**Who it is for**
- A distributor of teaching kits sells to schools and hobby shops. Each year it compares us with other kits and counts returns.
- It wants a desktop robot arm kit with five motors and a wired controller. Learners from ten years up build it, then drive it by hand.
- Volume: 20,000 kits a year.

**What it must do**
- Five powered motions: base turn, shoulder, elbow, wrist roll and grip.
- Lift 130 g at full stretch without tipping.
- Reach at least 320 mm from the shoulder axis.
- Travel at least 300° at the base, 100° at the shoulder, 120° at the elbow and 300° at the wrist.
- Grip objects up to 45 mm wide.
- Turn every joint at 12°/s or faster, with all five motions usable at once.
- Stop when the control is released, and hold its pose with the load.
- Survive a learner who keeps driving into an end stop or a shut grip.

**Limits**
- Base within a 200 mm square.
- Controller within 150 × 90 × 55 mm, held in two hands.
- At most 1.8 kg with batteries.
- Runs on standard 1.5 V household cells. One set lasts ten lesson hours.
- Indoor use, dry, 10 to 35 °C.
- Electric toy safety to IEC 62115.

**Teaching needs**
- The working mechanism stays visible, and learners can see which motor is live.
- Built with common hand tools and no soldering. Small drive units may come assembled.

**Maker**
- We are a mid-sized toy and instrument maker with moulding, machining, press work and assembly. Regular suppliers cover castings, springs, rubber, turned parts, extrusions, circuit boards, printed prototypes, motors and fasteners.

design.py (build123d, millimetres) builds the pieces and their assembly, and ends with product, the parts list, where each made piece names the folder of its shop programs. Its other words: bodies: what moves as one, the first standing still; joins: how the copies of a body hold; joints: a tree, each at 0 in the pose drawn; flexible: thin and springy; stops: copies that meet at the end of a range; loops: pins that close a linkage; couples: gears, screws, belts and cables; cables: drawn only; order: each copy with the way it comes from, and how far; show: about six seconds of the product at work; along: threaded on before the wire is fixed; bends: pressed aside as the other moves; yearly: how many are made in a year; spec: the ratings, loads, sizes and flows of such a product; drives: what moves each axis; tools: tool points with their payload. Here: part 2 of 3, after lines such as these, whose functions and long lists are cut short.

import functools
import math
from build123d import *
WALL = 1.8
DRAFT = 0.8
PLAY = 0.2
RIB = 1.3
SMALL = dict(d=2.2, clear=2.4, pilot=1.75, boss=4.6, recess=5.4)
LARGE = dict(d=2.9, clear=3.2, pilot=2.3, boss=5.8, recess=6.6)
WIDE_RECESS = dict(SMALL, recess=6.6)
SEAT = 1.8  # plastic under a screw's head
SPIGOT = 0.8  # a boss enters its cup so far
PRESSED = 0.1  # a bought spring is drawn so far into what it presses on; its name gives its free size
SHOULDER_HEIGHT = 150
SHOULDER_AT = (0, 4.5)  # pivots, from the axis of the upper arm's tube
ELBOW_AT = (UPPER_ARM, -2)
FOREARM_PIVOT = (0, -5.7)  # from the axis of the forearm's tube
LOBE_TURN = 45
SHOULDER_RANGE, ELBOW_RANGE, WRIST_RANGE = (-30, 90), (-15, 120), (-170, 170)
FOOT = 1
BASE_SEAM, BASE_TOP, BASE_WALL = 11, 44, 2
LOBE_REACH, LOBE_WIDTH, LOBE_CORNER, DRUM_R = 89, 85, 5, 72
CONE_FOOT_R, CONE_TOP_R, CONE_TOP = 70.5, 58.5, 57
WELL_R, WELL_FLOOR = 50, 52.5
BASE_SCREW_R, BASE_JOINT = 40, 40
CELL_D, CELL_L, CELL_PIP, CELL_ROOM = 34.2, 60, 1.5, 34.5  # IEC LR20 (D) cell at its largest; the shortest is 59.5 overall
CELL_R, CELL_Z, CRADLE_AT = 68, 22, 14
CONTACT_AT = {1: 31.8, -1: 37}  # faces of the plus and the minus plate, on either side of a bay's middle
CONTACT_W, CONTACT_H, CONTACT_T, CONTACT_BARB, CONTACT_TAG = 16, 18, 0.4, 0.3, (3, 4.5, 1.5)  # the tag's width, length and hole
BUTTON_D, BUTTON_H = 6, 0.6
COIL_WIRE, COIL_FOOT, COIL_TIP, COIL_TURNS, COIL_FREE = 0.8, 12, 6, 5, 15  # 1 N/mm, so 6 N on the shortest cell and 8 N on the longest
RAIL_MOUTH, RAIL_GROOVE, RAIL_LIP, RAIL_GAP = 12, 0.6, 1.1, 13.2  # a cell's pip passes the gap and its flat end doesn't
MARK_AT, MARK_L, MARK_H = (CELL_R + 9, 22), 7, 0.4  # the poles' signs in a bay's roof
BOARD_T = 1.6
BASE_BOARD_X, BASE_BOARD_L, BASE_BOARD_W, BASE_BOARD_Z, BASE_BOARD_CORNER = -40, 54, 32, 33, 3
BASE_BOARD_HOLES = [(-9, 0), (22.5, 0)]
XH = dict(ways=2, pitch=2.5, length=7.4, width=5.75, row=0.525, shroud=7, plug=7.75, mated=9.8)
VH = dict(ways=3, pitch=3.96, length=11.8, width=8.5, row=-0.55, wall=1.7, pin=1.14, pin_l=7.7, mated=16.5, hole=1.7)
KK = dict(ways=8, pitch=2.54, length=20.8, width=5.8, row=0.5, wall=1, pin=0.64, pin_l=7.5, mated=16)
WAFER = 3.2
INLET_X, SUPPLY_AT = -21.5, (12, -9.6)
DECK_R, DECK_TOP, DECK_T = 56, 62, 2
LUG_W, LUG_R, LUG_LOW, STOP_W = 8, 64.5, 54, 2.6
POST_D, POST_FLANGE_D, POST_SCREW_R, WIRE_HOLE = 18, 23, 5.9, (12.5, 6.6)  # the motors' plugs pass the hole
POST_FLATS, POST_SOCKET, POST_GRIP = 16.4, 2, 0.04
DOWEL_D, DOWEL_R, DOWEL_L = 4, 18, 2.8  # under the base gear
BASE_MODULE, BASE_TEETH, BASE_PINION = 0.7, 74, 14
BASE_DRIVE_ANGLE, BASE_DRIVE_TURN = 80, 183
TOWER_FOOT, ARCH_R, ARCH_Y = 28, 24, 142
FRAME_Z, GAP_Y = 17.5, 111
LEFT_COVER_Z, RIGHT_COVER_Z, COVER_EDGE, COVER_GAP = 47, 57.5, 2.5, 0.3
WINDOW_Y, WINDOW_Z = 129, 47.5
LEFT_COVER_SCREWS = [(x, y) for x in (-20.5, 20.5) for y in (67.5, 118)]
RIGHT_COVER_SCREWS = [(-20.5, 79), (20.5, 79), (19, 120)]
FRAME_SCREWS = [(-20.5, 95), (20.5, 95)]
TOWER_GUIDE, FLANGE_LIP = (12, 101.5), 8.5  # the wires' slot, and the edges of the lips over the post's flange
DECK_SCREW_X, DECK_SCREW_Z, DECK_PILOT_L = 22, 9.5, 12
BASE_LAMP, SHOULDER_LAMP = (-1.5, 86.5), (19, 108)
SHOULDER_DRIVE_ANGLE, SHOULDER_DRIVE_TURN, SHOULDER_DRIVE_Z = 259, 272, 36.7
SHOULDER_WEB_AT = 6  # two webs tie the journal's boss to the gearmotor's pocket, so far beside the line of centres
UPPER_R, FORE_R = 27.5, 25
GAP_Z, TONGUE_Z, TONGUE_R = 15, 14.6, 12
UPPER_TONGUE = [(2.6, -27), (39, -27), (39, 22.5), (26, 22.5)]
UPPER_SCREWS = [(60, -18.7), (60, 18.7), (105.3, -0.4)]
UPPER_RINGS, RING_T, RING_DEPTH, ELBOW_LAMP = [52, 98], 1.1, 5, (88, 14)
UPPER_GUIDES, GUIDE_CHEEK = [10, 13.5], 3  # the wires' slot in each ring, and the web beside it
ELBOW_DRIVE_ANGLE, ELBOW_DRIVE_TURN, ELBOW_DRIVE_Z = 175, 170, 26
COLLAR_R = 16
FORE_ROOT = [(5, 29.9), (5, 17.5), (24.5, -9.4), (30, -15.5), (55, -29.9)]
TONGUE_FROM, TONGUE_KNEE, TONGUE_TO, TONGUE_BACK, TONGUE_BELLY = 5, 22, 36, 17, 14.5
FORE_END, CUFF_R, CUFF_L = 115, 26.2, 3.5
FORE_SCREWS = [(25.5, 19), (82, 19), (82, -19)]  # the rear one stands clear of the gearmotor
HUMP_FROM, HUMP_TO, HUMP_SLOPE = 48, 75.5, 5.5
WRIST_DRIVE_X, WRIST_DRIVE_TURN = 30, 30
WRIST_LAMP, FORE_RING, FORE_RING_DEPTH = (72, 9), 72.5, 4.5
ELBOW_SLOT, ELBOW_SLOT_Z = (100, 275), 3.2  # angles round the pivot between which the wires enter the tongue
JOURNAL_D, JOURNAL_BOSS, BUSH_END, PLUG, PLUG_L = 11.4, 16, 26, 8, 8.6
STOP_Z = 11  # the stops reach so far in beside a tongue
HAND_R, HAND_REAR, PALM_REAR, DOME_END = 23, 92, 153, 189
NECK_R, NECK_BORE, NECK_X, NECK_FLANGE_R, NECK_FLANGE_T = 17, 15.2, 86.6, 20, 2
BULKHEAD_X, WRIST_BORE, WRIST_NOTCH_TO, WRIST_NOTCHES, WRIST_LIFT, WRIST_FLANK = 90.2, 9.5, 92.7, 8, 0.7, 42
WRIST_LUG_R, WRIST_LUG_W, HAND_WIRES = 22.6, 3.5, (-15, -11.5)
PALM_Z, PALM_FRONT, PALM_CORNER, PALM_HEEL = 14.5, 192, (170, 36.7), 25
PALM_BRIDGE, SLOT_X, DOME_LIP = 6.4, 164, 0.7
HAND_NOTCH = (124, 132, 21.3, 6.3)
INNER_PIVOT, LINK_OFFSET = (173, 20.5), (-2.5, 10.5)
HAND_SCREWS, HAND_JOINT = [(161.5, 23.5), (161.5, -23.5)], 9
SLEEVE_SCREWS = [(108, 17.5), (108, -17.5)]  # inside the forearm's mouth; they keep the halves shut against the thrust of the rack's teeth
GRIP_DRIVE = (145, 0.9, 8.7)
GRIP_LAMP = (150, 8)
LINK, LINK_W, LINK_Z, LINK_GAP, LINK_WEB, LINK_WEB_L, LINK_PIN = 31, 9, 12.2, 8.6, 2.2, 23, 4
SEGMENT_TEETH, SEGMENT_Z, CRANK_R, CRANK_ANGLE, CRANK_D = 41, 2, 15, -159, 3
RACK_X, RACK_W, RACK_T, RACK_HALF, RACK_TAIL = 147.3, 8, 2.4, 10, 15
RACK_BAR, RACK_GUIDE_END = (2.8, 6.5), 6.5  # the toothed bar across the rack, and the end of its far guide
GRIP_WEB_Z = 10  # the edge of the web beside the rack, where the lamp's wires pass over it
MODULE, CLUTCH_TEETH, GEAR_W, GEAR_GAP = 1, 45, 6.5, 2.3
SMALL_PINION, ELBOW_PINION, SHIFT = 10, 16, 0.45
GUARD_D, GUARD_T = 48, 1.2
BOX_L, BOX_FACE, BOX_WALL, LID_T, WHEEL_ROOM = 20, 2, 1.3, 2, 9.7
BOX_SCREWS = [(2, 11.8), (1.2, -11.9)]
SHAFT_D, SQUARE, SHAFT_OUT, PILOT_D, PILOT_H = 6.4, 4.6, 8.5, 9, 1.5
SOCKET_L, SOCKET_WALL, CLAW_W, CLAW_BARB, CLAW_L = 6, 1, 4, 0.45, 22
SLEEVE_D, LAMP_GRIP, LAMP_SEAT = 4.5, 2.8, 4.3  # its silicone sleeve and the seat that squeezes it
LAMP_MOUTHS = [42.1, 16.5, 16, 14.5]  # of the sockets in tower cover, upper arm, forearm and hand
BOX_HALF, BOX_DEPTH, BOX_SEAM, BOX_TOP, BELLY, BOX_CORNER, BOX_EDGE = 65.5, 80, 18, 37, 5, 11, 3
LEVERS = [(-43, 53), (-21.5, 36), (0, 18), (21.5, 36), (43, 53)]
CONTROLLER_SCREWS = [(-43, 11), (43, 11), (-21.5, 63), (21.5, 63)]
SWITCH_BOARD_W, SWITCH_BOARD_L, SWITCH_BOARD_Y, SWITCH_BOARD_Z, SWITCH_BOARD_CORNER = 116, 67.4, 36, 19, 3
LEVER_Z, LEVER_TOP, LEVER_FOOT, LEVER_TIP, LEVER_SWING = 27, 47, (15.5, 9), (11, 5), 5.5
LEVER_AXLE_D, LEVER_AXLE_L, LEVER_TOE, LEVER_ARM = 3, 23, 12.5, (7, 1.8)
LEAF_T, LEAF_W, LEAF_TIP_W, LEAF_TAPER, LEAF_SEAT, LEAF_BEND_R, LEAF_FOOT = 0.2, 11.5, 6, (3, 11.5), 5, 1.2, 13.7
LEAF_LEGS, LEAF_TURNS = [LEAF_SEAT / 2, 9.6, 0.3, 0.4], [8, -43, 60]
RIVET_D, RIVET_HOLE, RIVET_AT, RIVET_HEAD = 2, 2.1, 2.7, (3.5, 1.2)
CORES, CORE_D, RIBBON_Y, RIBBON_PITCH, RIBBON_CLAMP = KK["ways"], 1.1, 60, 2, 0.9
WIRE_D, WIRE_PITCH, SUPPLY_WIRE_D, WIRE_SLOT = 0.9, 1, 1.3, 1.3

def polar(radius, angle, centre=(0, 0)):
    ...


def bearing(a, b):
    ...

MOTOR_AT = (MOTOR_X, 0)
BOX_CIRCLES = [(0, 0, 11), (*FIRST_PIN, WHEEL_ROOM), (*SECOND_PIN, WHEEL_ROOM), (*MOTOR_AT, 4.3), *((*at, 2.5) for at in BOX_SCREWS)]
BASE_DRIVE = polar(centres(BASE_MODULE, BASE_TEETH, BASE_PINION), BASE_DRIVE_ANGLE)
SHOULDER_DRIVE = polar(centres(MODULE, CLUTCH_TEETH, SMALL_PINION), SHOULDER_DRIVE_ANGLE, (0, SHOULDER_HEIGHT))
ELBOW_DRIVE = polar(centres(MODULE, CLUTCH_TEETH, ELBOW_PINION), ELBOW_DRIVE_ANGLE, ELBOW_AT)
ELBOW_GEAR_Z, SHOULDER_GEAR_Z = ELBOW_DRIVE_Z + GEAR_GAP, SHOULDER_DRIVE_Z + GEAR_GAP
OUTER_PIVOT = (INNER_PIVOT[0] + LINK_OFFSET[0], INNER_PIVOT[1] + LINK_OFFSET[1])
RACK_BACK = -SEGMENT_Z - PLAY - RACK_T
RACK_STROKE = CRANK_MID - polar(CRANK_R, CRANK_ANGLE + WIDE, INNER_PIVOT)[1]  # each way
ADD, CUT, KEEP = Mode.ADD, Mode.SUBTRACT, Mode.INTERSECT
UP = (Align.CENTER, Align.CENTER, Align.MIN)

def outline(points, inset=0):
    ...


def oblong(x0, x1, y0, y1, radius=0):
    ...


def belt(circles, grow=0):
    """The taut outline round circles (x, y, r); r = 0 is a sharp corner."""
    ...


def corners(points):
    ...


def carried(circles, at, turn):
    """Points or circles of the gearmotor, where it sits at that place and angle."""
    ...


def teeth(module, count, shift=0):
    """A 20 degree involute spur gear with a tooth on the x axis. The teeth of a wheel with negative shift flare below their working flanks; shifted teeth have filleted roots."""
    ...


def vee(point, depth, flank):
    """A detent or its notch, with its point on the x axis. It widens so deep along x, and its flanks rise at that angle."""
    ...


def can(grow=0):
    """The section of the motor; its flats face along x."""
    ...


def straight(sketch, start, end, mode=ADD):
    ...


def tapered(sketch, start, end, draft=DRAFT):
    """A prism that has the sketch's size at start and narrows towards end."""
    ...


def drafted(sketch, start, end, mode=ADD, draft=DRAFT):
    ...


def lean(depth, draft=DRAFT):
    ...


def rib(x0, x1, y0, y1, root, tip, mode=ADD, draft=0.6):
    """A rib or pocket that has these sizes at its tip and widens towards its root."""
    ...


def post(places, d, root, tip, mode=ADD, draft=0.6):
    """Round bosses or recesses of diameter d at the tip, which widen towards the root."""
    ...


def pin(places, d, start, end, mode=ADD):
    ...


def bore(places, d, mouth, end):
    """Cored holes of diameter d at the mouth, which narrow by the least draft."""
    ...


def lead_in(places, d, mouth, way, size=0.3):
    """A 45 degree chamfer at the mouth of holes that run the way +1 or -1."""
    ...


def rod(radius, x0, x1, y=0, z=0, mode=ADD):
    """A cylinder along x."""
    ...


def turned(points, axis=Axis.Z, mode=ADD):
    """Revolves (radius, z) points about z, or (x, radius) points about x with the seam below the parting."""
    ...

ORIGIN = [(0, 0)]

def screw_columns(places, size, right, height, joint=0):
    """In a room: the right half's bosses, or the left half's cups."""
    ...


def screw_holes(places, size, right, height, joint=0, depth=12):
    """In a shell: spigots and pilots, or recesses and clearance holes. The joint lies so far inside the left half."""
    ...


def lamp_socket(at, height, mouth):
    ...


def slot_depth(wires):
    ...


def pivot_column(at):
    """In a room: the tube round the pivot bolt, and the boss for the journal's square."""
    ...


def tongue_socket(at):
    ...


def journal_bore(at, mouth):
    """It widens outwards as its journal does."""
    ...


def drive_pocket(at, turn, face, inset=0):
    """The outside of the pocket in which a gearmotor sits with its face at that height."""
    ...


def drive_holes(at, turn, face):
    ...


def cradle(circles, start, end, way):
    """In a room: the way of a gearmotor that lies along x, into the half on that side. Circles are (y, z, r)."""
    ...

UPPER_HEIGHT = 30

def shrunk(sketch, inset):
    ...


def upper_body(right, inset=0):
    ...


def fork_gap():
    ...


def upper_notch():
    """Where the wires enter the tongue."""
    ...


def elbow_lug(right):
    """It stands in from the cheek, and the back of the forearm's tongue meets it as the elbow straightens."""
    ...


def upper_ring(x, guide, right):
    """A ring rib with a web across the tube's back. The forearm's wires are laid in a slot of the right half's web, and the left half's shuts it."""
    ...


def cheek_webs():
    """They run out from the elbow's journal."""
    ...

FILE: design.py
def upper_half(right):
    with BuildPart() as room:
        add(upper_body(right, WALL))
        pivot_column(SHOULDER_AT)
        post([ELBOW_AT], JOURNAL_BOSS, UPPER_HEIGHT, GAP_Z, CUT)
        screw_columns(UPPER_SCREWS[:2], WIDE_RECESS, right, UPPER_HEIGHT)
        add([upper_ring(x, guide, right) for x, guide in zip(UPPER_RINGS, UPPER_GUIDES)] + cheek_webs(), mode=CUT)
        if not right:
            lamp_socket(ELBOW_LAMP, UPPER_HEIGHT, LAMP_MOUTHS[1])
    with BuildPart() as column:
        post(UPPER_SCREWS[2:], SMALL["boss"] if right else SMALL["recess"] + 2.2, UPPER_R - 1, 0)
    with BuildPart() as half:
        add(upper_body(right))
        if right:
            with BuildPart(mode=Mode.PRIVATE) as collar:
                post([ELBOW_DRIVE], 2 * COLLAR_R, 0, ELBOW_GEAR_Z + GEAR_W - 0.3, draft=DRAFT)
                post([ELBOW_DRIVE], 2 * (COLLAR_R - 1.7), ELBOW_GEAR_Z + GEAR_W, ELBOW_DRIVE_Z + WALL, CUT)
                post([ELBOW_AT], GUARD_D + 1, ELBOW_GEAR_Z + GEAR_W, ELBOW_DRIVE_Z + WALL, CUT)
            add(collar.part)
        add(room.part, mode=CUT)
        add(fork_gap(), mode=CUT)
        add(column.part)
        add(elbow_lug(right))
        screw_holes(UPPER_SCREWS[:2], WIDE_RECESS, right, UPPER_HEIGHT, depth=16)
        screw_holes(UPPER_SCREWS[2:], SMALL, right, UPPER_HEIGHT, depth=18)
        tongue_socket(SHOULDER_AT)
        journal_bore(ELBOW_AT, BUSH_END)
        post([ELBOW_AT], JOURNAL_D + 1.25, UPPER_HEIGHT, BUSH_END, CUT)
        if right:
            drive_holes(ELBOW_DRIVE, ELBOW_DRIVE_TURN, ELBOW_DRIVE_Z)
        add(upper_notch(), mode=CUT)
        if not right:
            mirror(about=Plane.XY, mode=Mode.REPLACE)
    return half.part


def make_upper_arm_right():
    return upper_half(True)


def make_upper_arm_left():
    return upper_half(False)


# Forearm

FORE_HEIGHT = 28
WRIST_CIRCLES = carried([(x, -y, r) for x, y, r in BOX_CIRCLES], (0, 0), WRIST_DRIVE_TURN)
COLLAR_PLAY = 0.5
COLLAR_X = NECK_X + NECK_FLANGE_T + COLLAR_PLAY


def hump(right, inset):
    """The fin on the forearm, under which the wrist motor lies."""
    section = [(0, 0), (FORE_ROOT[0][1] + 1, 0), (FORE_ROOT[0][1] + 1, 7.6), (21.6, 22.8), (12, 23.2), (0, 18)] if right else [(0, 0), (32, 0), (32, 2), (0, 3)]
    with BuildPart() as fin:
        extrude(Plane.YZ.offset(HUMP_FROM - 15) * outline([(y - inset * (y > 15), z - inset * 1.1 * (z > 0)) for y, z in section]), 60, dir=(1, 0, 0))
        foot = HUMP_SLOPE / (FORE_ROOT[0][1] - FORE_R)
        side = [(HUMP_FROM - 7 * foot, FORE_ROOT[0][1] - 7), (HUMP_FROM - 7 * foot, 2), (HUMP_TO + 5 * foot, 2), (HUMP_TO + 5 * foot, FORE_ROOT[0][1] - 5), (HUMP_TO, FORE_ROOT[0][1]), (HUMP_FROM, FORE_ROOT[0][1])]
        drafted(outline(side, inset), 0, FORE_HEIGHT, KEEP)
    return fin.part


@functools.cache
def fore_body(right, inset=0):
    end = FORE_END + 2 * (inset > 0)
    with BuildPart() as body:
        cuff = [(FORE_END + 1, CUFF_R), (FORE_END - CUFF_L, CUFF_R), (FORE_END - CUFF_L - 1, FORE_R)] if not inset else [(end, FORE_R - inset)]
        turned([(0, 0), (cuff[0][0], 0), *cuff, (0, FORE_R - inset)], Axis.X)
        drafted(outline([*FORE_ROOT, (end + 2 * inset, FORE_ROOT[-1][1]), (end + 2 * inset, FORE_ROOT[0][1])], inset), 0, FORE_HEIGHT, KEEP)
        drafted(belt([(*FOREARM_PIVOT, TONGUE_R), (TONGUE_KNEE, 2.5 - TONGUE_BELLY, 2.5), (TONGUE_TO, 2.5 - TONGUE_BELLY, 2.5)], -inset), 0, TONGUE_Z - inset)
        drafted(oblong(TONGUE_FROM + 0.3 + inset, TONGUE_TO, FOREARM_PIVOT[1] - 5, TONGUE_BACK - inset), 0, TONGUE_Z - inset)
        if right or not inset:
            add(hump(right, inset * 0.85))
    return body.part


def fore_half(right):
    way = 1 if right else -1
    with BuildPart() as ribs:
        for x in (WRIST_DRIVE_X - 1.6, WRIST_DRIVE_X + 8):
            rib(x, x + RIB, -FORE_R if right else 1, FORE_R if x > WRIST_DRIVE_X else 14, FORE_HEIGHT, 0)
        rib(WRIST_DRIVE_X + BOX_L + 0.3, WRIST_DRIVE_X + BOX_L + 0.3 + RIB, -FORE_R, -7.5 if right else -10, FORE_HEIGHT, 0)
        add(cradle(WRIST_CIRCLES, WRIST_DRIVE_X + 4, WRIST_DRIVE_X + 12, way), mode=CUT)
        rod(PILOT_D / 2 + 0.1, WRIST_DRIVE_X - 4, WRIST_DRIVE_X + 1, mode=CUT)
    with BuildPart() as ring:  # the right half's ends short of the motor
        rib(FORE_RING, FORE_RING + RING_T, -FORE_R, 0 if right else FORE_R, FORE_HEIGHT, 0)
        rod(FORE_R - FORE_RING_DEPTH, FORE_RING - 2, FORE_RING + 3, mode=CUT)
    with BuildPart() as collar:
        rib(COLLAR_X, HAND_REAR - COLLAR_PLAY, -FORE_R, FORE_R, FORE_HEIGHT, 0)
        if not right:  # the wrist's stop
            rib(NECK_X, COLLAR_X + 0.5, -WRIST_LUG_W / 2, WRIST_LUG_W / 2, FORE_HEIGHT, NECK_FLANGE_R + 0.5)
        rod(NECK_R + PLAY, NECK_X, FORE_END, mode=CUT)
    with BuildPart() as room:
        add(fore_body(right, WALL))
        if right:
            rod(BOX_CIRCLES[3][2] + PLAY, WRIST_DRIVE_X, HUMP_FROM + 2, *WRIST_CIRCLES[3][:2])
        add(ribs.part, mode=CUT)
        add([collar.part, ring.part], mode=CUT)
        pivot_column(FOREARM_PIVOT)
        screw_columns(FORE_SCREWS, SMALL, right, FORE_HEIGHT)
        if not right:
            lamp_socket(WRIST_LAMP, FORE_HEIGHT, LAMP_MOUTHS[2])
    with BuildPart() as half:
        add(fore_body(right))
        add(room.part, mode=CUT)
        screw_holes(FORE_SCREWS, SMALL, right, FORE_HEIGHT, depth=13)
        tongue_socket(FOREARM_PIVOT)
        add(fore_notch(), mode=CUT)
        if not right:
            mirror(about=Plane.XY, mode=Mode.REPLACE)
    return half.part


def fore_notch():
    """The slot round the tongue. The wires come in behind the upper arm's screw column at every bend, and wind on the bolt's tube."""
    angles = [ELBOW_SLOT[0] + (ELBOW_SLOT[1] - ELBOW_SLOT[0]) * k / 4 for k in range(5)]
    inner, outer = ([polar(radius, angle, FOREARM_PIVOT) for angle in angles] for radius in (TONGUE_R - 4, TONGUE_R + 3))
    return tapered(outline(inner + outer[::-1]), 0, ELBOW_SLOT_Z)


def make_forearm_right():
    return fore_half(True)


def make_forearm_left():
    return fore_half(False)


# Hand

HAND_HEIGHT = 25
GRIP_CIRCLES = [(GRIP_DRIVE[1] + y, GRIP_DRIVE[2] - x, r) for x, y, r in BOX_CIRCLES]


@functools.cache
def hand_body(inset=0):
    with BuildSketch() as palm:
        with BuildLine():
            Polyline(PALM_CORNER, (PALM_REAR, PALM_HEEL), (PALM_REAR, -PALM_HEEL), (PALM_CORNER[0], -PALM_CORNER[1]))
            ThreePointArc((PALM_CORNER[0], -PALM_CORNER[1]), (PALM_FRONT, 0), PALM_CORNER)
        make_face()
    slope = (HAND_R - PALM_Z) / (DOME_END - 3 - PALM_REAR)
    end = DOME_END - inset
    lip = [(PALM_REAR + 2, HAND_R - 1.5 * slope), (PALM_REAR + 0.8, HAND_R + DOME_LIP), (PALM_REAR - 0.8, HAND_R + DOME_LIP), (PALM_REAR - 1, HAND_R)] if not inset else [(PALM_REAR + 0.5, HAND_R - inset)]
    with BuildPart() as body:
        turned([(NECK_X, 0), (end, 0), (end, HAND_R - inset - slope * (end - PALM_REAR - 0.5)), *lip, (NECK_X, HAND_R - inset)], Axis.X)
        drafted(oblong(HAND_REAR + inset, 200, -30, 30), 0, HAND_HEIGHT, KEEP)
        drafted(shrunk(palm.sketch, inset), 0, PALM_Z - inset)
    return body.part


def hand_neck():
    with BuildPart() as neck:
        rod(NECK_FLANGE_R, NECK_X - 1, HAND_REAR)
        drafted(oblong(NECK_X, NECK_X + NECK_FLANGE_T, -30, 30), 0, HAND_HEIGHT, KEEP, 0.55)
        with BuildPart(mode=Mode.PRIVATE) as sleeve:
            rod(NECK_R, NECK_X + 1, HAND_REAR + 1)
            split(bisect_by=Plane.XY)
        add(sleeve.part)
    return neck.part


def neck_room():
    """The neck's bore, the notched bore of its bulkhead for the clutch, and the wires' way past it."""
    through = HAND_REAR + WALL + 1
    with BuildSketch() as notches:
        with PolarLocations(0, WRIST_NOTCHES):
            add(vee(WRIST_BORE + WRIST_LIFT, -2 * WRIST_LIFT, WRIST_FLANK))
    with BuildPart() as room:
        rod(NECK_BORE, NECK_X - 1, through)
        drafted(oblong(NECK_X - 2, BULKHEAD_X, -HAND_R, HAND_R), 0, HAND_HEIGHT, KEEP, 0.55)
        rod(WRIST_BORE, NECK_X, through)
        extrude(Plane.YZ.offset(NECK_X) * notches.sketch, WRIST_NOTCH_TO - NECK_X, dir=(1, 0, 0))
        drafted(oblong(NECK_X, through, *HAND_WIRES), 0, 2)
    return room.part


def link_slots():
    points = [(SLOT_X, 45), (SLOT_X, 28.5), (178, PALM_BRIDGE), (198, PALM_BRIDGE), (198, 45)]
    return [tapered(outline([(x, side * y) for x, y in points]), 0, PALM_Z - WALL) for side in (1, -1)]


PALM_PIVOTS = [(x, side * y) for x, y in (INNER_PIVOT, OUTER_PIVOT) for side in (1, -1)]


def pilot_seat(start, end):
    """A round seat for the pilot of the gripper's gearmotor, which opens towards the parting."""
    y, z = GRIP_DRIVE[1:]
    seat = belt([(y, z, PILOT_D / 2), *((y + side * lean(2 * z, 2), -z, PILOT_D / 2) for side in (1, -1))])
    return Solid.extrude((Plane.YZ.offset(start) * seat).faces()[0], (end - start, 0, 0))


def hand_half(right):
    way, face = (1 if right else -1), GRIP_DRIVE[0]
    with BuildPart() as ribs:
        rib(face - 12, face - 12 + RIB, -HAND_R, HAND_R if right else 10, HAND_HEIGHT, 0)
        add(cradle(GRIP_CIRCLES, face - 14, face - 8, way), mode=CUT)
        if right:
            rib(face - BOX_L - 0.3 - RIB, face - BOX_L - 0.3, -HAND_R, HAND_R, HAND_HEIGHT, GRIP_DRIVE[2] + 4)
            rib(face + 0.3, face + 0.3 + RIB, -HAND_R, HAND_R, HAND_HEIGHT, 0)  # its seat for the gearmotor's pilot keeps the pinion in the rack
            add(pilot_seat(face - 1, face + 3), mode=CUT)
            front = face + GEAR_GAP + GEAR_W + 0.3  # this rib keeps the pinion on, and is the far guide of the rack's bar
            rib(front, front + RIB, -2, RACK_GUIDE_END, HAND_HEIGHT, 0)
            rib(front + 0.5, front + 8, RACK_GUIDE_END - 0.3 - RIB, RACK_GUIDE_END - 0.3, HAND_HEIGHT, SEGMENT_Z + 0.5)
        else:  # the rack's guides, the ribs that tie them, and its stop
            edge = RACK_X + RACK_W + PLAY
            rib(face + 0.3, RACK_X - PLAY, -7.5, 4, HAND_HEIGHT, 0)
            for y0, y1, tip in ((-HAND_R, -7, SEGMENT_Z + 0.4), (3, HAND_R, GRIP_WEB_Z)):
                rib(face + 0.4, RACK_X - PLAY - 0.03, y0, y1, HAND_HEIGHT, tip)
            rib(edge, edge + 2, -10.8, -0.6, HAND_HEIGHT, SEGMENT_Z + 0.4)
            for y, end in ((-10.2, edge + 1), (-2.9, edge + 7), (2, edge + 0.7)):
                rib(face + 1, end, y, y + RIB, HAND_HEIGHT, -RACK_BACK)
            rib(RACK_X + 1, RACK_X + 4.5, -RACK_TAIL - RACK_STROKE - 0.1, -HAND_R, HAND_HEIGHT, SEGMENT_Z)
    with BuildPart() as room:
        add(hand_body(WALL))
        add(ribs.part, mode=CUT)
        screw_columns(HAND_SCREWS, WIDE_RECESS, right, HAND_HEIGHT, HAND_JOINT)
        screw_columns(SLEEVE_SCREWS, SMALL, right, HAND_HEIGHT)
        if not right:
            lamp_socket(GRIP_LAMP, HAND_HEIGHT, LAMP_MOUTHS[3])
    with BuildPart() as half:
        add(hand_body())
        add(hand_neck())
        post(PALM_PIVOTS, LINK_PIN + 2.6, PALM_Z - 1, PALM_Z + 0.8, draft=5)
        add(room.part, mode=CUT)
        add(neck_room(), mode=CUT)
        add(link_slots(), mode=CUT)
        pin(PALM_PIVOTS, LINK_PIN + PLAY, 0, HAND_HEIGHT, CUT)
        screw_holes(HAND_SCREWS, WIDE_RECESS, right, PALM_Z, HAND_JOINT, 18)
        screw_holes(SLEEVE_SCREWS, SMALL, right, HAND_HEIGHT, depth=11)
        if right:
            drafted(oblong(NECK_X + 0.22, NECK_X + NECK_FLANGE_T - 0.22, -WRIST_LUG_W / 2, WRIST_LUG_W / 2), NECK_FLANGE_R - 1, WRIST_LUG_R)
            drafted(oblong(*HAND_NOTCH[:3], HAND_R + 2), HAND_NOTCH[3] + 5, HAND_NOTCH[3], CUT)
            for y in (-9, 9):  # fingers that keep the rack down
                rib(face + 1, RACK_X + 2.3, y - 0.7, y + 0.7, math.sqrt((HAND_R - 1) ** 2 - 10 ** 2), PLAY + RACK_BACK + RACK_T)
        else:
            mirror(about=Plane.XY, mode=Mode.REPLACE)
    return half.part


def make_hand_right():
    return hand_half(True)


def make_hand_left():
    return hand_half(False)


# Tower

def arch(inset=0, floor=None):
    return shrunk(belt([(0, ARCH_Y, ARCH_R), *corners([(x, DECK_TOP if floor is None else floor) for x in (-TOWER_FOOT, TOWER_FOOT)])]), inset)


@functools.cache
def frame_body(right, inset=0):
    with BuildPart() as body:
        drafted(arch(inset), 0, FRAME_Z - inset, draft=0.55)
        if right:
            add(drive_pocket(SHOULDER_DRIVE, SHOULDER_DRIVE_TURN, SHOULDER_DRIVE_Z, inset))
            socket = Pos(*SHOULDER_DRIVE) * Rot(0, 0, SHOULDER_DRIVE_TURN) * Pos(*MOTOR_AT) * can(SOCKET_WALL + WALL + 0.8 - inset)
            drafted(socket, 0, SHOULDER_DRIVE_Z - BOX_L + LID_T + 0.3 + WALL - inset)
    return body.part


POST_FOOT, POST_NECK = WELL_FLOOR + 2, DECK_TOP + 0.15
FLANGE_TOP = POST_NECK + WALL


def frame_openings(right):
    """The gap in which the arm swings, whose ends are the shoulder's stops, and the opening in the floor for the post and the base motor."""
    radius, corner = TONGUE_R + 1, UPPER_TONGUE[3]
    back = bearing(SHOULDER_AT, corner) + math.degrees(math.acos(radius / math.dist(SHOULDER_AT, corner))) + 90 - SHOULDER_RANGE[0]
    heel = polar(radius + 0.05, back, (0, SHOULDER_HEIGHT))
    ledge = SHOULDER_HEIGHT + UPPER_TONGUE[0][1] - SHOULDER_AT[1] - 0.05
    gap = tapered(outline([(heel[0], ledge), (35, ledge), (35, 175), polar(44, back - 90, heel), heel]), 0, FRAME_Z - WALL)
    apron = tapered(oblong(15, 35, GAP_Y, ledge + 1), 0, STOP_Z)
    floor = tapered(oblong(-POST_FLANGE_D / 2 - 1, POST_FLANGE_D / 2 + 1, DECK_TOP - 4, FLANGE_TOP + 0.4), 0, POST_FLANGE_D / 2 + 1)
    motor = tapered(oblong(-18, 16.5, DECK_TOP - 4, DECK_TOP + BOX_L + SOCKET_L + 1), 0, FRAME_Z + 1)
    return [gap, apron, floor if right else motor]


def deck_pilots():
    return [Solid.make_cone(LARGE["pilot"] / 2, LARGE["pilot"] / 2 - lean(DECK_PILOT_L, 0.55), DECK_PILOT_L, Plane((x, DECK_TOP, DECK_SCREW_Z), z_dir=(0, 1, 0))) for x in (-DECK_SCREW_X, DECK_SCREW_X)]


def shoulder_webs(top):
    """They keep the clutch gear and its pinion at their distance under load."""
    with BuildPart() as webs:
        for side in (1, -1):
            rib(0, math.dist((0, SHOULDER_HEIGHT), SHOULDER_DRIVE), side * SHOULDER_WEB_AT - RIB / 2, side * SHOULDER_WEB_AT + RIB / 2, FRAME_Z - 1, top)
    return Pos(0, SHOULDER_HEIGHT) * Rot(0, 0, SHOULDER_DRIVE_ANGLE) * webs.part


def frame_half(right):
    """The left half stands on the deck first. The arm's wires are laid in its slot, and the right half shuts it and is screwed on from its own side."""
    pivot, mouth = (0, SHOULDER_HEIGHT), SHOULDER_DRIVE_Z - 2 if right else BUSH_END
    screws = RIGHT_COVER_SCREWS if right else LEFT_COVER_SCREWS
    reach = (RIGHT_COVER_Z if right else LEFT_COVER_Z) - SEAT - 2
    with BuildPart() as room:
        add(frame_body(right, WALL))
        screw_columns(FRAME_SCREWS, LARGE, not right, FRAME_Z)
        for x in (-DECK_SCREW_X, DECK_SCREW_X):
            rib(x - 2.6, x + 2.6, DECK_TOP, DECK_TOP + DECK_PILOT_L + WALL, FRAME_Z, DECK_SCREW_Z - 2.6, CUT)
        x, y = TOWER_GUIDE
        rib(x - GUIDE_CHEEK, TOWER_FOOT, y, y + RING_T, FRAME_Z, 0, CUT)
        if right:  # two lips back the post while its gear is pressed on
            for side in (1, -1):
                rib(side * FLANGE_LIP, side * (POST_FLANGE_D / 2 + 2.5), DECK_TOP + 1, FLANGE_TOP + WALL, FRAME_Z, 0, CUT)
    with BuildPart() as half:
        add(frame_body(right))
        post(screws, SMALL["boss"], FRAME_Z - 1, reach, draft=0.55)
        post([pivot], JOURNAL_BOSS, FRAME_Z - 1, mouth)
        if right:
            add(shoulder_webs(mouth))
            post([SHOULDER_LAMP], LAMP_SEAT + 2.2, FRAME_Z - 1, FRAME_Z + 1.2)
        add(room.part, mode=CUT)
        add(frame_openings(right), mode=CUT)
        post([pivot], JOURNAL_BOSS, FRAME_Z - 1, GAP_Z)
        journal_bore(pivot, mouth)
        screw_holes(FRAME_SCREWS, LARGE, not right, FRAME_Z, depth=FRAME_Z - WALL)
        bore(screws, SMALL["pilot"], reach, reach - (12 if right else 17))
        if right:
            post(screws, 2.4, FRAME_Z - WALL, reach - 13.5, CUT, 0.55)
        add(deck_pilots(), mode=CUT)
        if right:
            drive_holes(SHOULDER_DRIVE, SHOULDER_DRIVE_TURN, SHOULDER_DRIVE_Z)
            pin([SHOULDER_LAMP], LAMP_SEAT, FRAME_Z - WALL, FRAME_Z + 2, CUT)
        else:
            rib(x - WIRE_SLOT / 2, x + WIRE_SLOT / 2, y - 2, y + 3, 0, slot_depth(6), CUT)
            mirror(about=Plane.XY, mode=Mode.REPLACE)
    return half.part


def make_tower_frame_right():
    return frame_half(True)


def make_tower_frame_left():
    return frame_half(False)


@functools.cache
def cover_body(right, inset=0):
    """Open towards the turntable."""
    top = RIGHT_COVER_Z if right else LEFT_COVER_Z
    with BuildPart() as body:
        drafted(arch(inset, DECK_TOP - 6), FRAME_Z, top - inset, draft=0.55)
        fillet(body.faces().sort_by(Axis.Z)[-1].edges(), max(COVER_EDGE - inset, 0.7))
        if inset < WALL:
            drafted(oblong(-40, 40, DECK_TOP + COVER_GAP, 180), FRAME_Z, top + 1, KEEP, 0.55)
    return body.part


def gear_window():
    return tapered(oblong(-32, 32, WINDOW_Y, 175), FRAME_Z, WINDOW_Z)


def cover(right):
    top = RIGHT_COVER_Z if right else LEFT_COVER_Z
    screws = RIGHT_COVER_SCREWS if right else LEFT_COVER_SCREWS
    with BuildPart() as room:
        add(cover_body(right, WALL))
        post(screws, SMALL["recess"] + 1.8, top, top - 2 - SEAT, CUT)
        if not right:
            lamp_socket(BASE_LAMP, top, LAMP_MOUTHS[0])
    with BuildPart() as shell:
        add(cover_body(right))
        add(room.part, mode=CUT)
        post(screws, SMALL["recess"] - 0.4, top, top - 2, CUT, 3)
        pin(screws, SMALL["clear"], top - 6, top, CUT)
        if right:
            add(gear_window(), mode=CUT)
        else:
            mirror(about=Plane.XY, mode=Mode.REPLACE)
    return shell.part


def make_tower_cover_right():
    return cover(True)


def make_tower_cover_left():
    return cover(False)


# Base. Its lobes lie on the diagonals, and its socket faces -x.

LOBES = [LOBE_TURN + 90 * k for k in range(4)]
BASE_SCREWS = [polar(BASE_SCREW_R, a) for a in LOBES]
POST_SCREWS = [(0, POST_SCREW_R), (0, -POST_SCREW_R)]
DOWELS = [(0, DOWEL_R), (0, -DOWEL_R)]
BOARD_BOSSES = [(BASE_BOARD_X + x, -y) for x, y in BASE_BOARD_HOLES]
STOP_ANGLE = LOBES[0]
LOBE_ROOF = BASE_TOP - BASE_WALL
GEAR_TOP = CONE_TOP + 0.2


def base_plan(inset=0):
    with BuildSketch() as plan:
        for angle in LOBES[:2]:
            RectangleRounded(2 * (LOBE_REACH - inset), LOBE_WIDTH - 2 * inset, LOBE_CORNER - inset, rotation=angle)
        Circle(DRUM_R - inset)
        fillet([v for v in plan.vertices() if abs(math.hypot(v.X, v.Y) - DRUM_R + inset) < 0.01 and min(abs(v.X), abs(v.Y)) > 1], 1 + inset)
    return plan.sketch


@functools.cache
def base_top_body(inset=0):
    slant = inset * 1.36
    with BuildPart() as body:
        drafted(base_plan(inset), BASE_SEAM, BASE_TOP - inset, draft=0.6)
        if not inset:
            fillet(body.faces().sort_by(Axis.Z)[-1].edges(), 0.9)
        slope = (CONE_FOOT_R - CONE_TOP_R) / (CONE_TOP - BASE_TOP)
        foot = CONE_FOOT_R - 0.6 - slant + slope * inset
        turned([(0, BASE_TOP - inset), (foot, BASE_TOP - inset), (CONE_TOP_R - slant + slope * inset, CONE_TOP - inset), (WELL_R + inset, CONE_TOP - inset), (WELL_R - 0.5 + inset, WELL_FLOOR - inset), (0, WELL_FLOOR - inset)])
    return body.part


def cell_room():
    return Solid.make_cylinder(CELL_ROOM / 2, CELL_L, Plane((CELL_R, -CELL_L / 2, CELL_Z + (CELL_ROOM - CELL_D) / 2), z_dir=(0, 1, 0)))


def wire_hole(start, end):
    with BuildSketch() as slot:
        SlotOverall(*WIRE_HOLE)
    return extrude(Pos(0, 0, start) * slot.sketch, end - start, dir=(0, 0, 1), mode=Mode.PRIVATE)


def inlet_window():
    """Along x, through the drum."""
    more = 0.4
    width, height = KK["length"] / 2 + more, KK["width"] / 2 + more
    return Pos(0, 0, BASE_BOARD_Z - KK["width"] / 2) * Rot(0, 90, 0) * tapered(oblong(-height, height, -width, width, 0.5), -DRUM_R - 2, -DRUM_R + 4.5, 1)

def contact_rails(side):
    """Two grooved rails, tied to the lobe's wall, take a contact plate from below. At the plus end their lips keep a reversed cell off the button."""
    top, root, half = CELL_Z + CONTACT_H / 2, BASE_TOP + 3, CONTACT_W / 2 + 0.05
    back, flare = CONTACT_AT[side] + CONTACT_T, lean(top - RAIL_MOUTH, 0.55)
    front = back - RAIL_GROOVE
    with BuildPart() as rails:
        rib(CELL_R - half - RIB, CELL_R + half + RIB, side * (front - flare - RAIL_LIP), side * (back + flare + RAIL_LIP), root, RAIL_MOUTH)
        for way in (1, -1):
            rib(CELL_R + way * half, CELL_R + way * (half + RIB), side * back, side * LOBE_WIDTH / 2, root, RAIL_MOUTH)
        rib(CELL_R - RAIL_GAP / 2, CELL_R + RAIL_GAP / 2, side * (front - 3), side * (back + 3), RAIL_MOUTH, root, CUT)
        rib(CELL_R - half, CELL_R + half, side * front, side * back, RAIL_MOUTH, top, CUT, 0.55)
        rib(CELL_R - half, CELL_R + half, side * front, side * back, RAIL_MOUTH, RAIL_MOUTH + 1.2, CUT, 25)
    return rails.part


def make_base_top():
    x, y = MARK_AT
    with BuildPart() as bay:
        for side in (1, -1):
            rib(CELL_R - 16, LOBE_REACH, side * CRADLE_AT - RIB / 2, side * CRADLE_AT + RIB / 2, CONE_TOP, CELL_Z + 7)
        add(cell_room(), mode=CUT)
        for side in (1, -1):
            add(contact_rails(side))
            rib(x - MARK_L / 2, x + MARK_L / 2, side * y - RIB / 2, side * y + RIB / 2, BASE_TOP, LOBE_ROOF - MARK_H)
        rib(x - RIB / 2, x + RIB / 2, y - MARK_L / 2, y + MARK_L / 2, BASE_TOP, LOBE_ROOF - MARK_H)
    with BuildPart() as room:
        add(base_top_body(BASE_WALL))
        with PolarLocations(0, 4, start_angle=LOBE_TURN):
            add(bay.part, mode=CUT)
        post(BASE_SCREWS, LARGE["boss"], WELL_FLOOR, BASE_JOINT - SPIGOT, CUT)
        post(BOARD_BOSSES, SMALL["boss"], WELL_FLOOR, BASE_BOARD_Z + BOARD_T, CUT)
    with BuildPart() as top:
        add(base_top_body())
        add(Rot(0, 0, STOP_ANGLE) * tapered(oblong(CONE_TOP_R + 1, LUG_R + 0.5, -STOP_W / 2, STOP_W / 2), BASE_TOP + 4, CONE_TOP))
        add(room.part, mode=CUT)
        bore(BASE_SCREWS, LARGE["pilot"], BASE_JOINT - SPIGOT, WELL_FLOOR - 1.5)
        bore(BOARD_BOSSES, SMALL["pilot"], BASE_BOARD_Z + BOARD_T, WELL_FLOOR - BASE_WALL)
        pin(POST_SCREWS, SMALL["clear"], BASE_TOP, WELL_FLOOR, CUT)
        pin(DOWELS, DOWEL_D, BASE_TOP, WELL_FLOOR, CUT)
        lead_in(DOWELS, DOWEL_D, WELL_FLOOR, -1)
        add(wire_hole(BASE_TOP, WELL_FLOOR), mode=CUT)
        add(inlet_window(), mode=CUT)
    return top.part


@functools.cache
def base_bottom_body(inset=0):
    with BuildPart() as body:
        drafted(base_plan(inset), BASE_SEAM, FOOT + inset, draft=1)
    return body.part


FOOT_AT = (LOBE_REACH - 6.5, LOBE_WIDTH / 2 - 6.5)
FEET = [polar(math.hypot(*FOOT_AT), a + side * bearing((0, 0), FOOT_AT)) for a in LOBES for side in (1, -1)]


def make_base_bottom():
    floor = FOOT + BASE_WALL
    with BuildPart() as bay:
        for side in (1, -1):
            rib(CELL_R - 16, CELL_R + 16, side * CRADLE_AT - RIB / 2, side * CRADLE_AT + RIB / 2, floor, CELL_Z - 7)
        add(cell_room(), mode=CUT)
        lip = LOBE_REACH - BASE_WALL - PLAY  # locates the top
        for y in (-CRADLE_AT / 2, CRADLE_AT / 2):
            rib(lip - 2, lip + 1, y - RIB / 2, y + RIB / 2, floor, BASE_SEAM)
            rib(lip - 1.95, lip, y - RIB / 2 + 0.05, y + RIB / 2 - 0.05, BASE_SEAM, BASE_SEAM + 2)
    with BuildPart() as bottom:
        add(base_bottom_body())
        add(base_bottom_body(BASE_WALL), mode=CUT)
        with PolarLocations(0, 4, start_angle=LOBE_TURN):
            add(bay.part)
        post(BASE_SCREWS, LARGE["recess"] + 3, floor, BASE_JOINT)
        post(BASE_SCREWS, LARGE["recess"], FOOT, BASE_JOINT - SPIGOT - SEAT, CUT)
        pin(BASE_SCREWS, LARGE["boss"] + PLAY, BASE_JOINT - SPIGOT, BASE_JOINT, CUT)
        pin(BASE_SCREWS, LARGE["clear"], FOOT, BASE_JOINT, CUT)
    return bottom.part


def make_base_gear():
    """It stands still. Two dowels centre it in the well's floor and take the slewing torque, and its socket clocks the post by two flats."""
    with BuildSketch() as socket:
        Circle((POST_D - 0.1 - POST_GRIP) / 2)
        Rectangle(POST_FLATS - POST_GRIP, POST_D, mode=KEEP)
    with BuildPart() as gear:
        straight(teeth(BASE_MODULE, BASE_TEETH, -SHIFT), WELL_FLOOR, GEAR_TOP)
        post(ORIGIN, BASE_MODULE * BASE_TEETH - 7, GEAR_TOP, POST_FOOT, CUT)
        post(ORIGIN, POST_D + 3.4, POST_FOOT, POST_FOOT + POST_SOCKET)
        straight(socket.sketch, POST_FOOT, GEAR_TOP, CUT)
        post(DOWELS, DOWEL_D - PLAY, WELL_FLOOR, WELL_FLOOR - DOWEL_L)
        chamfer(gear.faces().group_by(Axis.Z)[0].edges(), 0.5)
        pin(POST_SCREWS, SMALL["clear"], WELL_FLOOR, GEAR_TOP, CUT)
        add(wire_hole(WELL_FLOOR, GEAR_TOP), mode=CUT)
    return gear.part


def make_centre_post():
    with BuildPart() as room:
        post(ORIGIN, POST_D - 3.6, POST_FOOT, POST_NECK)
        post(POST_SCREWS, SMALL["boss"], POST_NECK, POST_FOOT, CUT)
    with BuildPart() as part:
        post(ORIGIN, POST_D - 0.1, POST_NECK, POST_FOOT, draft=0.55)
        for side in (1, -1):
            straight(oblong(side * POST_FLATS / 2, side * POST_D, -POST_D, POST_D), POST_FOOT, POST_FOOT + POST_SOCKET + 0.3, CUT)
        chamfer(part.faces().sort_by(Axis.Z)[0].edges(), 0.3)
        pin(ORIGIN, POST_FLANGE_D, POST_NECK, FLANGE_TOP)
        add(room.part, mode=CUT)
        bore(POST_SCREWS, SMALL["pilot"], POST_FOOT, FLANGE_TOP)
        add(wire_hole(POST_FOOT, FLANGE_TOP), mode=CUT)
    return part.part


DECK_SCREWS = [(x, y) for x in (-DECK_SCREW_X, DECK_SCREW_X) for y in (-DECK_SCREW_Z, DECK_SCREW_Z)]
BASE_DRIVE_SCREWS = carried([(x, -y) for x, y in BOX_SCREWS], BASE_DRIVE, BASE_DRIVE_TURN)


def make_turntable():
    """x points the way the arm does."""
    under = DECK_TOP - DECK_T
    hook = [(DECK_R - 3, under), (DECK_R - 3, DECK_TOP + 1.6), (DECK_R + 1.5, DECK_TOP + 1.6), (LUG_R, CONE_TOP + 1.5), (LUG_R + 0.1, LUG_LOW), (LUG_R - 1.8, LUG_LOW), (LUG_R - 2.2, CONE_TOP + 0.6), (DECK_R + 2.5, under - 1), (DECK_R - 1, under - 1), (DECK_R - 1, under)]
    with BuildPart() as lug:
        extrude(Plane.XZ * outline(hook), LUG_W, both=True)
        with BuildPart(mode=Mode.PRIVATE) as sides:
            for end in (LUG_LOW - 1, DECK_TOP + 3):
                drafted(oblong(DECK_R - 5, LUG_R + 2, -LUG_W / 2, LUG_W / 2), under, end)
        add(sides.part, mode=KEEP)
    with BuildPart() as deck:
        turned([(0, under), (DECK_R - 2.2, under), (DECK_R - 2, CONE_TOP), (DECK_R, CONE_TOP), (DECK_R - 0.1, DECK_TOP - 0.5), (DECK_R - 0.6, DECK_TOP), (0, DECK_TOP)])
        post(ORIGIN, POST_D + 4, under, CONE_TOP)
        add(lug.part)
        post(ORIGIN, POST_D + PLAY, DECK_TOP, CONE_TOP, CUT, 0.55)
        pin([BASE_DRIVE], PILOT_D + PLAY, under, DECK_TOP, CUT)
        lead_in([BASE_DRIVE], PILOT_D + PLAY, DECK_TOP, -1)
        pin(BASE_DRIVE_SCREWS, SMALL["clear"], under, DECK_TOP, CUT)
        pin(DECK_SCREWS, LARGE["clear"], under, DECK_TOP, CUT)
    return deck.part


def strip(lengths, turns, radius, thickness):
    """The side view of a bent strip that starts along x and lies above y = 0; a positive turn folds up."""
    at, way, middle = (0, thickness / 2), 0, radius + thickness / 2
    with BuildSketch() as side:
        with BuildLine():
            ends = []
            for length, turn in zip(lengths, [*turns, 0]):
                end = polar(length, way, at)
                for face in (90, -90):
                    Line(polar(thickness / 2, way + face, at), polar(thickness / 2, way + face, end))
                ends.append((at, end, way))
                if turn:
                    inward = way + math.copysign(90, turn)
                    centre = polar(middle, inward, end)
                    for r in (radius, radius + thickness):
                        CenterArc(centre, r, inward + 180, turn)
                    at, way = polar(middle, inward + 180 + turn, centre), way + turn
            for point, heading in ((ends[0][0], 0), (ends[-1][1], way)):
                Line(polar(thickness / 2, heading + 90, point), polar(thickness / 2, heading - 90, point))
        make_face()
    return side.sketch


PLUS_END = CONTACT_AT[1] - BUTTON_H
COIL_FITTED = CONTACT_AT[-1] + PLUS_END - CELL_L - CELL_PIP
TAG_HOLE_AT = CONTACT_H / 2 + CONTACT_TAG[1] - CONTACT_TAG[0] / 2


def contact_plate():
    """Its face is z = 0, and x runs to the solder tag. Two barbs bite into the rails."""
    width, length, hole = CONTACT_TAG
    straight(oblong(-CONTACT_H / 2, CONTACT_H / 2, -CONTACT_W / 2, CONTACT_W / 2, 1), -CONTACT_T, 0)
    straight(oblong(0, CONTACT_H / 2 + length, -width / 2, width / 2, 1), -CONTACT_T, 0)
    for side in (1, -1):
        straight(outline([(x, side * (CONTACT_W / 2 + y)) for x, y in ((-7, 0), (-4.5, CONTACT_BARB), (-4.2, 0))]), -CONTACT_T, 0)
    pin([(TAG_HOLE_AT, 0)], hole, -CONTACT_T, 0, CUT)


def make_plus_contact():
    with BuildPart() as contact:
        contact_plate()
        post(ORIGIN, BUTTON_D - 2 * BUTTON_H, 0, BUTTON_H, draft=45)
        post(ORIGIN, BUTTON_D - 2 * BUTTON_H - 0.4, -CONTACT_T, BUTTON_H - CONTACT_T, CUT, 45)
    return contact.part


def make_minus_contact():
    """A conical spring, clinched to its plate, at its length behind the longest cell. Its tip is bent in across the cell's end."""
    start = COIL_WIRE / 2 + 0.1
    rise = COIL_FITTED + PRESSED - COIL_WIRE / 2 - start
    cone = math.atan((COIL_FOOT - COIL_TIP) / 2 / rise)
    coil = Edge.make_helix(rise / math.cos(cone) / COIL_TURNS, rise, COIL_FOOT / 2, (0, 0, start), angle=-math.degrees(cone))
    halves = 2 * COIL_TURNS
    with BuildPart() as contact:
        with BuildSketch(Plane(coil @ 0, z_dir=coil % 0)):
            Circle(COIL_WIRE / 2)
        sweep(path=Wire([coil.trim(k / halves, (k + 1) / halves) for k in range(halves)]), is_frenet=True)
        rod(COIL_WIRE / 2 - 0.05, -COIL_WIRE, COIL_TIP / 2, z=start + rise)
        contact_plate()
        straight(oblong(COIL_FOOT / 2 - 0.7, COIL_FOOT / 2 + 0.7, -1, 1), 0, COIL_WIRE + 0.35)
    return contact.part


def make_cell():
    with BuildPart() as part:
        pin(ORIGIN, CELL_D, 0, CELL_L)
        fillet(part.edges().filter_by(GeomType.CIRCLE), 0.8)
        pin(ORIGIN, 9, CELL_L, CELL_L + CELL_PIP)
    return part.part


def make_base_board():
    with BuildPart() as board:
        straight(oblong(-BASE_BOARD_L / 2, BASE_BOARD_L / 2, -BASE_BOARD_W / 2, BASE_BOARD_W / 2, BASE_BOARD_CORNER), 0, BOARD_T)
        pin(BASE_BOARD_HOLES, SMALL["clear"], 0, BOARD_T, CUT)
        pin([(SUPPLY_AT[0] + k * VH["pitch"], SUPPLY_AT[1] - VH["row"]) for k in (-1, 0, 1)], VH["hole"], 0, BOARD_T, CUT)
    return board.part


def make_motor_socket():
    """A shrouded, keyed header; it opens towards +z and its pins lie along x."""
    x, y = XH["length"] / 2, XH["width"] / 2
    with BuildPart() as part:
        straight(oblong(-x, x, -y, y), 0, XH["shroud"])
        straight(oblong(0.8 - x, x - 0.8, 0.8 - y, y - 0.8), XH["mated"] - XH["plug"], XH["shroud"], CUT)
        straight(oblong(-0.8, 0.8, 0, y), 3, XH["shroud"], CUT)
    return part.part


def make_motor_plug():
    x, y = XH["length"] / 2, XH["width"] / 2
    with BuildPart() as part:
        straight(oblong(0.79 - x, x - 0.79, 0.79 - y, y - 0.79), XH["mated"] - XH["plug"], XH["mated"])
        straight(oblong(-0.7, 0.7, 0, y), 3.2, XH["mated"])
        straight(oblong(0.05 - x, x - 0.05, 0.4 - y, y - 0.4), XH["mated"] - 0.9, XH["mated"])
    return part.part


def header_pins(series, size, mode):
    with Locations(*[((k - (series["ways"] - 1) / 2) * series["pitch"], series["row"], WAFER) for k in range(series["ways"])]):
        Box(size, size, series["pin_l"], align=UP, mode=mode)


def locking_header(series):
    """Its pins point along z; the wall beside them keys and locks the plug."""
    x, y = series["length"] / 2, series["width"] / 2
    with BuildPart() as part:
        straight(oblong(0.25 - x, x - 0.25, -y, y), 0, WAFER)
        straight(oblong(1.55 - x, x - 1.55, -y, series["wall"] - y), WAFER, WAFER + series["pin_l"])
        header_pins(series, series["pin"], ADD)
    return part.part


def locking_plug(series):
    x, y = series["length"] / 2, series["width"] / 2
    with BuildPart() as part:
        straight(oblong(-x, x, -y, y), WAFER, series["mated"])
        straight(oblong(1.3 - x, x - 1.3, -y, series["wall"] - y), WAFER, series["mated"], CUT)
        header_pins(series, series["pin"] - 0.02, CUT)
    return part.part


def make_supply_socket():
    return locking_header(VH)


def make_supply_plug():
    return locking_plug(VH)


def make_controller_socket():
    return locking_header(KK)


def make_controller_plug():
    return locking_plug(KK)


# Controller

def controller_plan(inset):
    with BuildSketch() as plan:
        add(oblong(inset - BOX_HALF, BOX_HALF - inset, inset, BOX_DEPTH - inset))
        fillet(plan.vertices().group_by(Axis.Y)[-1], BOX_CORNER + 1 - inset)
    return plan.sketch


@functools.cache
def controller_top_body(inset=0):
    with BuildPart() as body:
        drafted(controller_plan(inset), BOX_SEAM, BOX_TOP - inset, draft=1)
        fillet(body.faces().sort_by(Axis.Z)[-1].edges().sort_by(Axis.Y)[1:], BOX_CORNER - inset)
        front = body.faces().sort_by(Axis.Y)[0]
        fillet(front.edges().sort_by(Axis.Z)[1:], BOX_EDGE - inset)
    return body.part


@functools.cache
def controller_bottom_body(inset=0):
    grip, centre = BOX_SEAM + 0.3, (BOX_HALF - BOX_SEAM - 0.3, BOX_SEAM + 0.3)
    with BuildSketch() as front:
        with Locations(centre, (-centre[0], centre[1])):
            Circle(grip - inset)
        add(oblong(-centre[0], centre[0], BELLY + inset, 2 * BOX_SEAM + 0.6 - BELLY - inset))
        fillet([v for v in front.vertices() if abs(v.X) < centre[0] and abs(v.Y - centre[1]) > 1], 3 + inset)
    with BuildPart() as body:
        extrude(Plane.XZ.offset(-inset) * front.sketch, BOX_DEPTH - 2 * inset, dir=(0, 1, 0))
        fillet(body.faces().sort_by(Axis.Y)[-1].edges(), BOX_CORNER + 1 - inset)
        with BuildPart(mode=Mode.PRIVATE) as envelope:
            drafted(oblong(-2 * BOX_HALF, 2 * BOX_HALF, inset + 0.01, 2 * BOX_DEPTH), BOX_SEAM, -1, draft=1)
        add(envelope.part, mode=KEEP)
        fillet(body.faces().sort_by(Axis.Y)[0].edges().sort_by(Axis.Z)[:-1], BOX_EDGE - inset)
    return body.part


SWITCH_BOARD_TOP = SWITCH_BOARD_Z + BOARD_T
SLOT_TOP = BOX_TOP - LEVER_Z


def knob_half(height, k):
    """Half the lever's width (k = 0) or thickness (k = 1) so far above its axle."""
    return (LEVER_FOOT[k] + (LEVER_TIP[k] - LEVER_FOOT[k]) * height / (LEVER_TOP - LEVER_Z)) / 2


SLOT_HALF = knob_half(SLOT_TOP, 1) + SLOT_TOP * math.tan(math.radians(LEVER_SWING)) + 0.05


def ribbon_notch():
    """It is shallower than the ribbon, so the shells clamp it."""
    return tapered(oblong(-CORES * CORE_D / 2 - 0.4, CORES * CORE_D / 2 + 0.4, BOX_DEPTH - 4, BOX_DEPTH + 2), BOX_SEAM, BOX_SEAM - RIBBON_CLAMP)


def make_controller_top():
    with BuildPart() as room:
        add(controller_top_body(WALL))
        post(CONTROLLER_SCREWS, LARGE["boss"], BOX_TOP, SWITCH_BOARD_TOP, CUT)
        for x, y in LEVERS:
            for side in (1, -1):
                rib(x + side * (LEVER_FOOT[0] / 2 + 0.4), x + side * (LEVER_FOOT[0] / 2 + 2), y - 4.5, y + 4.5, BOX_TOP, LEVER_Z - 1, CUT)
    with BuildPart() as top:
        add(controller_top_body())
        add(room.part, mode=CUT)
        for x, y in LEVERS:
            rod(LEVER_AXLE_D / 2 + 0.1, x - LEVER_AXLE_L / 2, x + LEVER_AXLE_L / 2, y, LEVER_Z, CUT)
            straight(oblong(x - LEVER_AXLE_L / 2, x + LEVER_AXLE_L / 2, y - LEVER_AXLE_D / 2 - 0.1, y + LEVER_AXLE_D / 2 + 0.1), LEVER_Z, LEVER_Z - 2, CUT)
            half = knob_half(SLOT_TOP - WALL, 0) + 0.3
            straight(oblong(x - half, x + half, y - SLOT_HALF, y + SLOT_HALF, 0.5), BOX_TOP - WALL, BOX_TOP, CUT)
        bore(CONTROLLER_SCREWS, LARGE["pilot"], SWITCH_BOARD_TOP, BOX_TOP - WALL)
    return top.part


CONTROLLER_SEAT = SWITCH_BOARD_Z - 3


def make_controller_bottom():
    with BuildPart() as room:
        add(controller_bottom_body(WALL))
        post(CONTROLLER_SCREWS, LARGE["recess"] + 2.8, 0, BOX_SEAM, CUT)
        rib(-RIB / 2, RIB / 2, 0, RIBBON_Y - 8, BELLY, BOX_SEAM, CUT)
    with BuildPart() as bottom:
        add(controller_bottom_body())
        add(room.part, mode=CUT)
        post(CONTROLLER_SCREWS, LARGE["recess"] + 1, BOX_SEAM, SWITCH_BOARD_Z)
        rib(-RIB / 2 + 0.1, RIB / 2 - 0.1, 8, RIBBON_Y - 12, BOX_SEAM, SWITCH_BOARD_Z)
        post(CONTROLLER_SCREWS, LARGE["recess"], -1, CONTROLLER_SEAT, CUT)
        pin(CONTROLLER_SCREWS, LARGE["clear"], 0, SWITCH_BOARD_Z, CUT)
        add(ribbon_notch(), mode=CUT)
    return bottom.part


LEAF_SIDE = strip(LEAF_LEGS, LEAF_TURNS, LEAF_BEND_R, LEAF_T)
LEAF_RISE = LEAF_SIDE.bounding_box().max.Y
RIVETS = [(x + side * RIVET_AT, y) for x, y in LEVERS for side in (-1, 1)]


def knob(inset):
    height = LEVER_TOP - LEVER_Z - inset
    with BuildPart() as part:
        sections = [Pos(0, 0, z) * oblong(inset - knob_half(z, 0), knob_half(z, 0) - inset, inset - knob_half(z, 1), knob_half(z, 1) - inset) for z in (-0.0, height)]
        loft(sections, ruled=True)
        if not inset:
            fillet(part.edges().sort_by(Axis.Z)[4:], 1)
    return part.part


def make_lever():
    """About its axle, which lies along x. Two toes bear on the contact's wings and two keels ride on the board. Once a wing is down, the toe's arm gives."""
    keel = LEVER_Z - SWITCH_BOARD_TOP - 0.1
    toe = SWITCH_BOARD_TOP + LEAF_RISE - LEVER_Z
    with BuildPart() as keels:
        for side in (1, -1):
            rib(side * (LEVER_FOOT[0] / 2 - 1.6), side * (LEVER_FOOT[0] / 2 - 0.2), -3, 3, 0, -keel - 1)
        rod(keel, -LEVER_FOOT[0], LEVER_FOOT[0], mode=KEEP)
    with BuildPart() as lever:
        add(knob(0))
        drafted(oblong(-LEVER_ARM[0] / 2, LEVER_ARM[0] / 2, -LEVER_TOE - 0.9, LEVER_TOE + 0.9), 0, LEVER_ARM[1])
        rod(LEVER_AXLE_D / 2, -LEVER_AXLE_L / 2 + 0.5, LEVER_AXLE_L / 2 - 0.5)
        straight(oblong(1.6 - LEVER_FOOT[0] / 2, LEVER_FOOT[0] / 2 - 1.6, -2, 2), 0, -2, CUT)
        add(knob(1.6), mode=CUT)
        add(keels.part)
        for side in (1, -1):
            rib(-LEAF_TIP_W / 2, LEAF_TIP_W / 2, side * (LEVER_TOE - 0.6), side * (LEVER_TOE + 0.6), 0, toe)
    return lever.part


def make_switch_contact():
    """A seat that is riveted to the board, and two tapered wings along x, which are preloaded under the lever's toes.
    A wing's foot meets its land at three quarters of the lever's swing, and the rest presses it home. The toe stands by the foot, so a harder push adds little at the root."""
    edge = [(0, LEAF_W / 2), (LEAF_TAPER[0], LEAF_W / 2), (LEAF_TAPER[1], LEAF_TIP_W / 2), (2 * LEAF_FOOT, LEAF_TIP_W / 2)]
    with BuildPart() as leaf:
        extrude(Plane.XZ * LEAF_SIDE, LEAF_W, both=True)
        straight(outline(edge + [(x, -y) for x, y in edge[::-1]]), -1, 2 * LEAF_RISE, KEEP)
        mirror(about=Plane.YZ)
        pin([(0, -RIVET_AT), (0, RIVET_AT)], RIVET_HOLE, 0, LEAF_T, CUT)
    return leaf.part


def make_switch_board():
    with BuildPart() as board:
        straight(oblong(-SWITCH_BOARD_W / 2, SWITCH_BOARD_W / 2, SWITCH_BOARD_Y - SWITCH_BOARD_L / 2, SWITCH_BOARD_Y + SWITCH_BOARD_L / 2, SWITCH_BOARD_CORNER), 0, BOARD_T)
        pin(CONTROLLER_SCREWS, LARGE["clear"], 0, BOARD_T, CUT)
        pin(RIVETS, RIVET_HOLE, 0, BOARD_T, CUT)
    return board.part


# Standard parts

def pan_screw(d, length, head, height, point):
    with BuildPart() as screw:
        turned([(0, -length), (point[0] / 2, -length), (d / 2, point[1] - length), (d / 2, 0), (head / 2, 0), (head / 2, 0.55 * height), (0.33 * head, height), (0, height)])
        with Locations((0, 0, 0.45 * height)):
            for turn in (0, 90):
                Box(0.55 * head, 0.13 * head, height, rotation=(0, 0, turn), align=UP, mode=CUT)
    return screw.part


def make_small_screw():
    return pan_screw(2.2, 9.5, 4.2, 1.83, (0.4, 1.76))


def make_post_screw():
    return pan_screw(2.2, 13, 4.2, 1.83, (0.4, 1.76))


def make_large_screw():
    return pan_screw(2.9, 13, 5.5, 2.41, (0.6, 2.32))
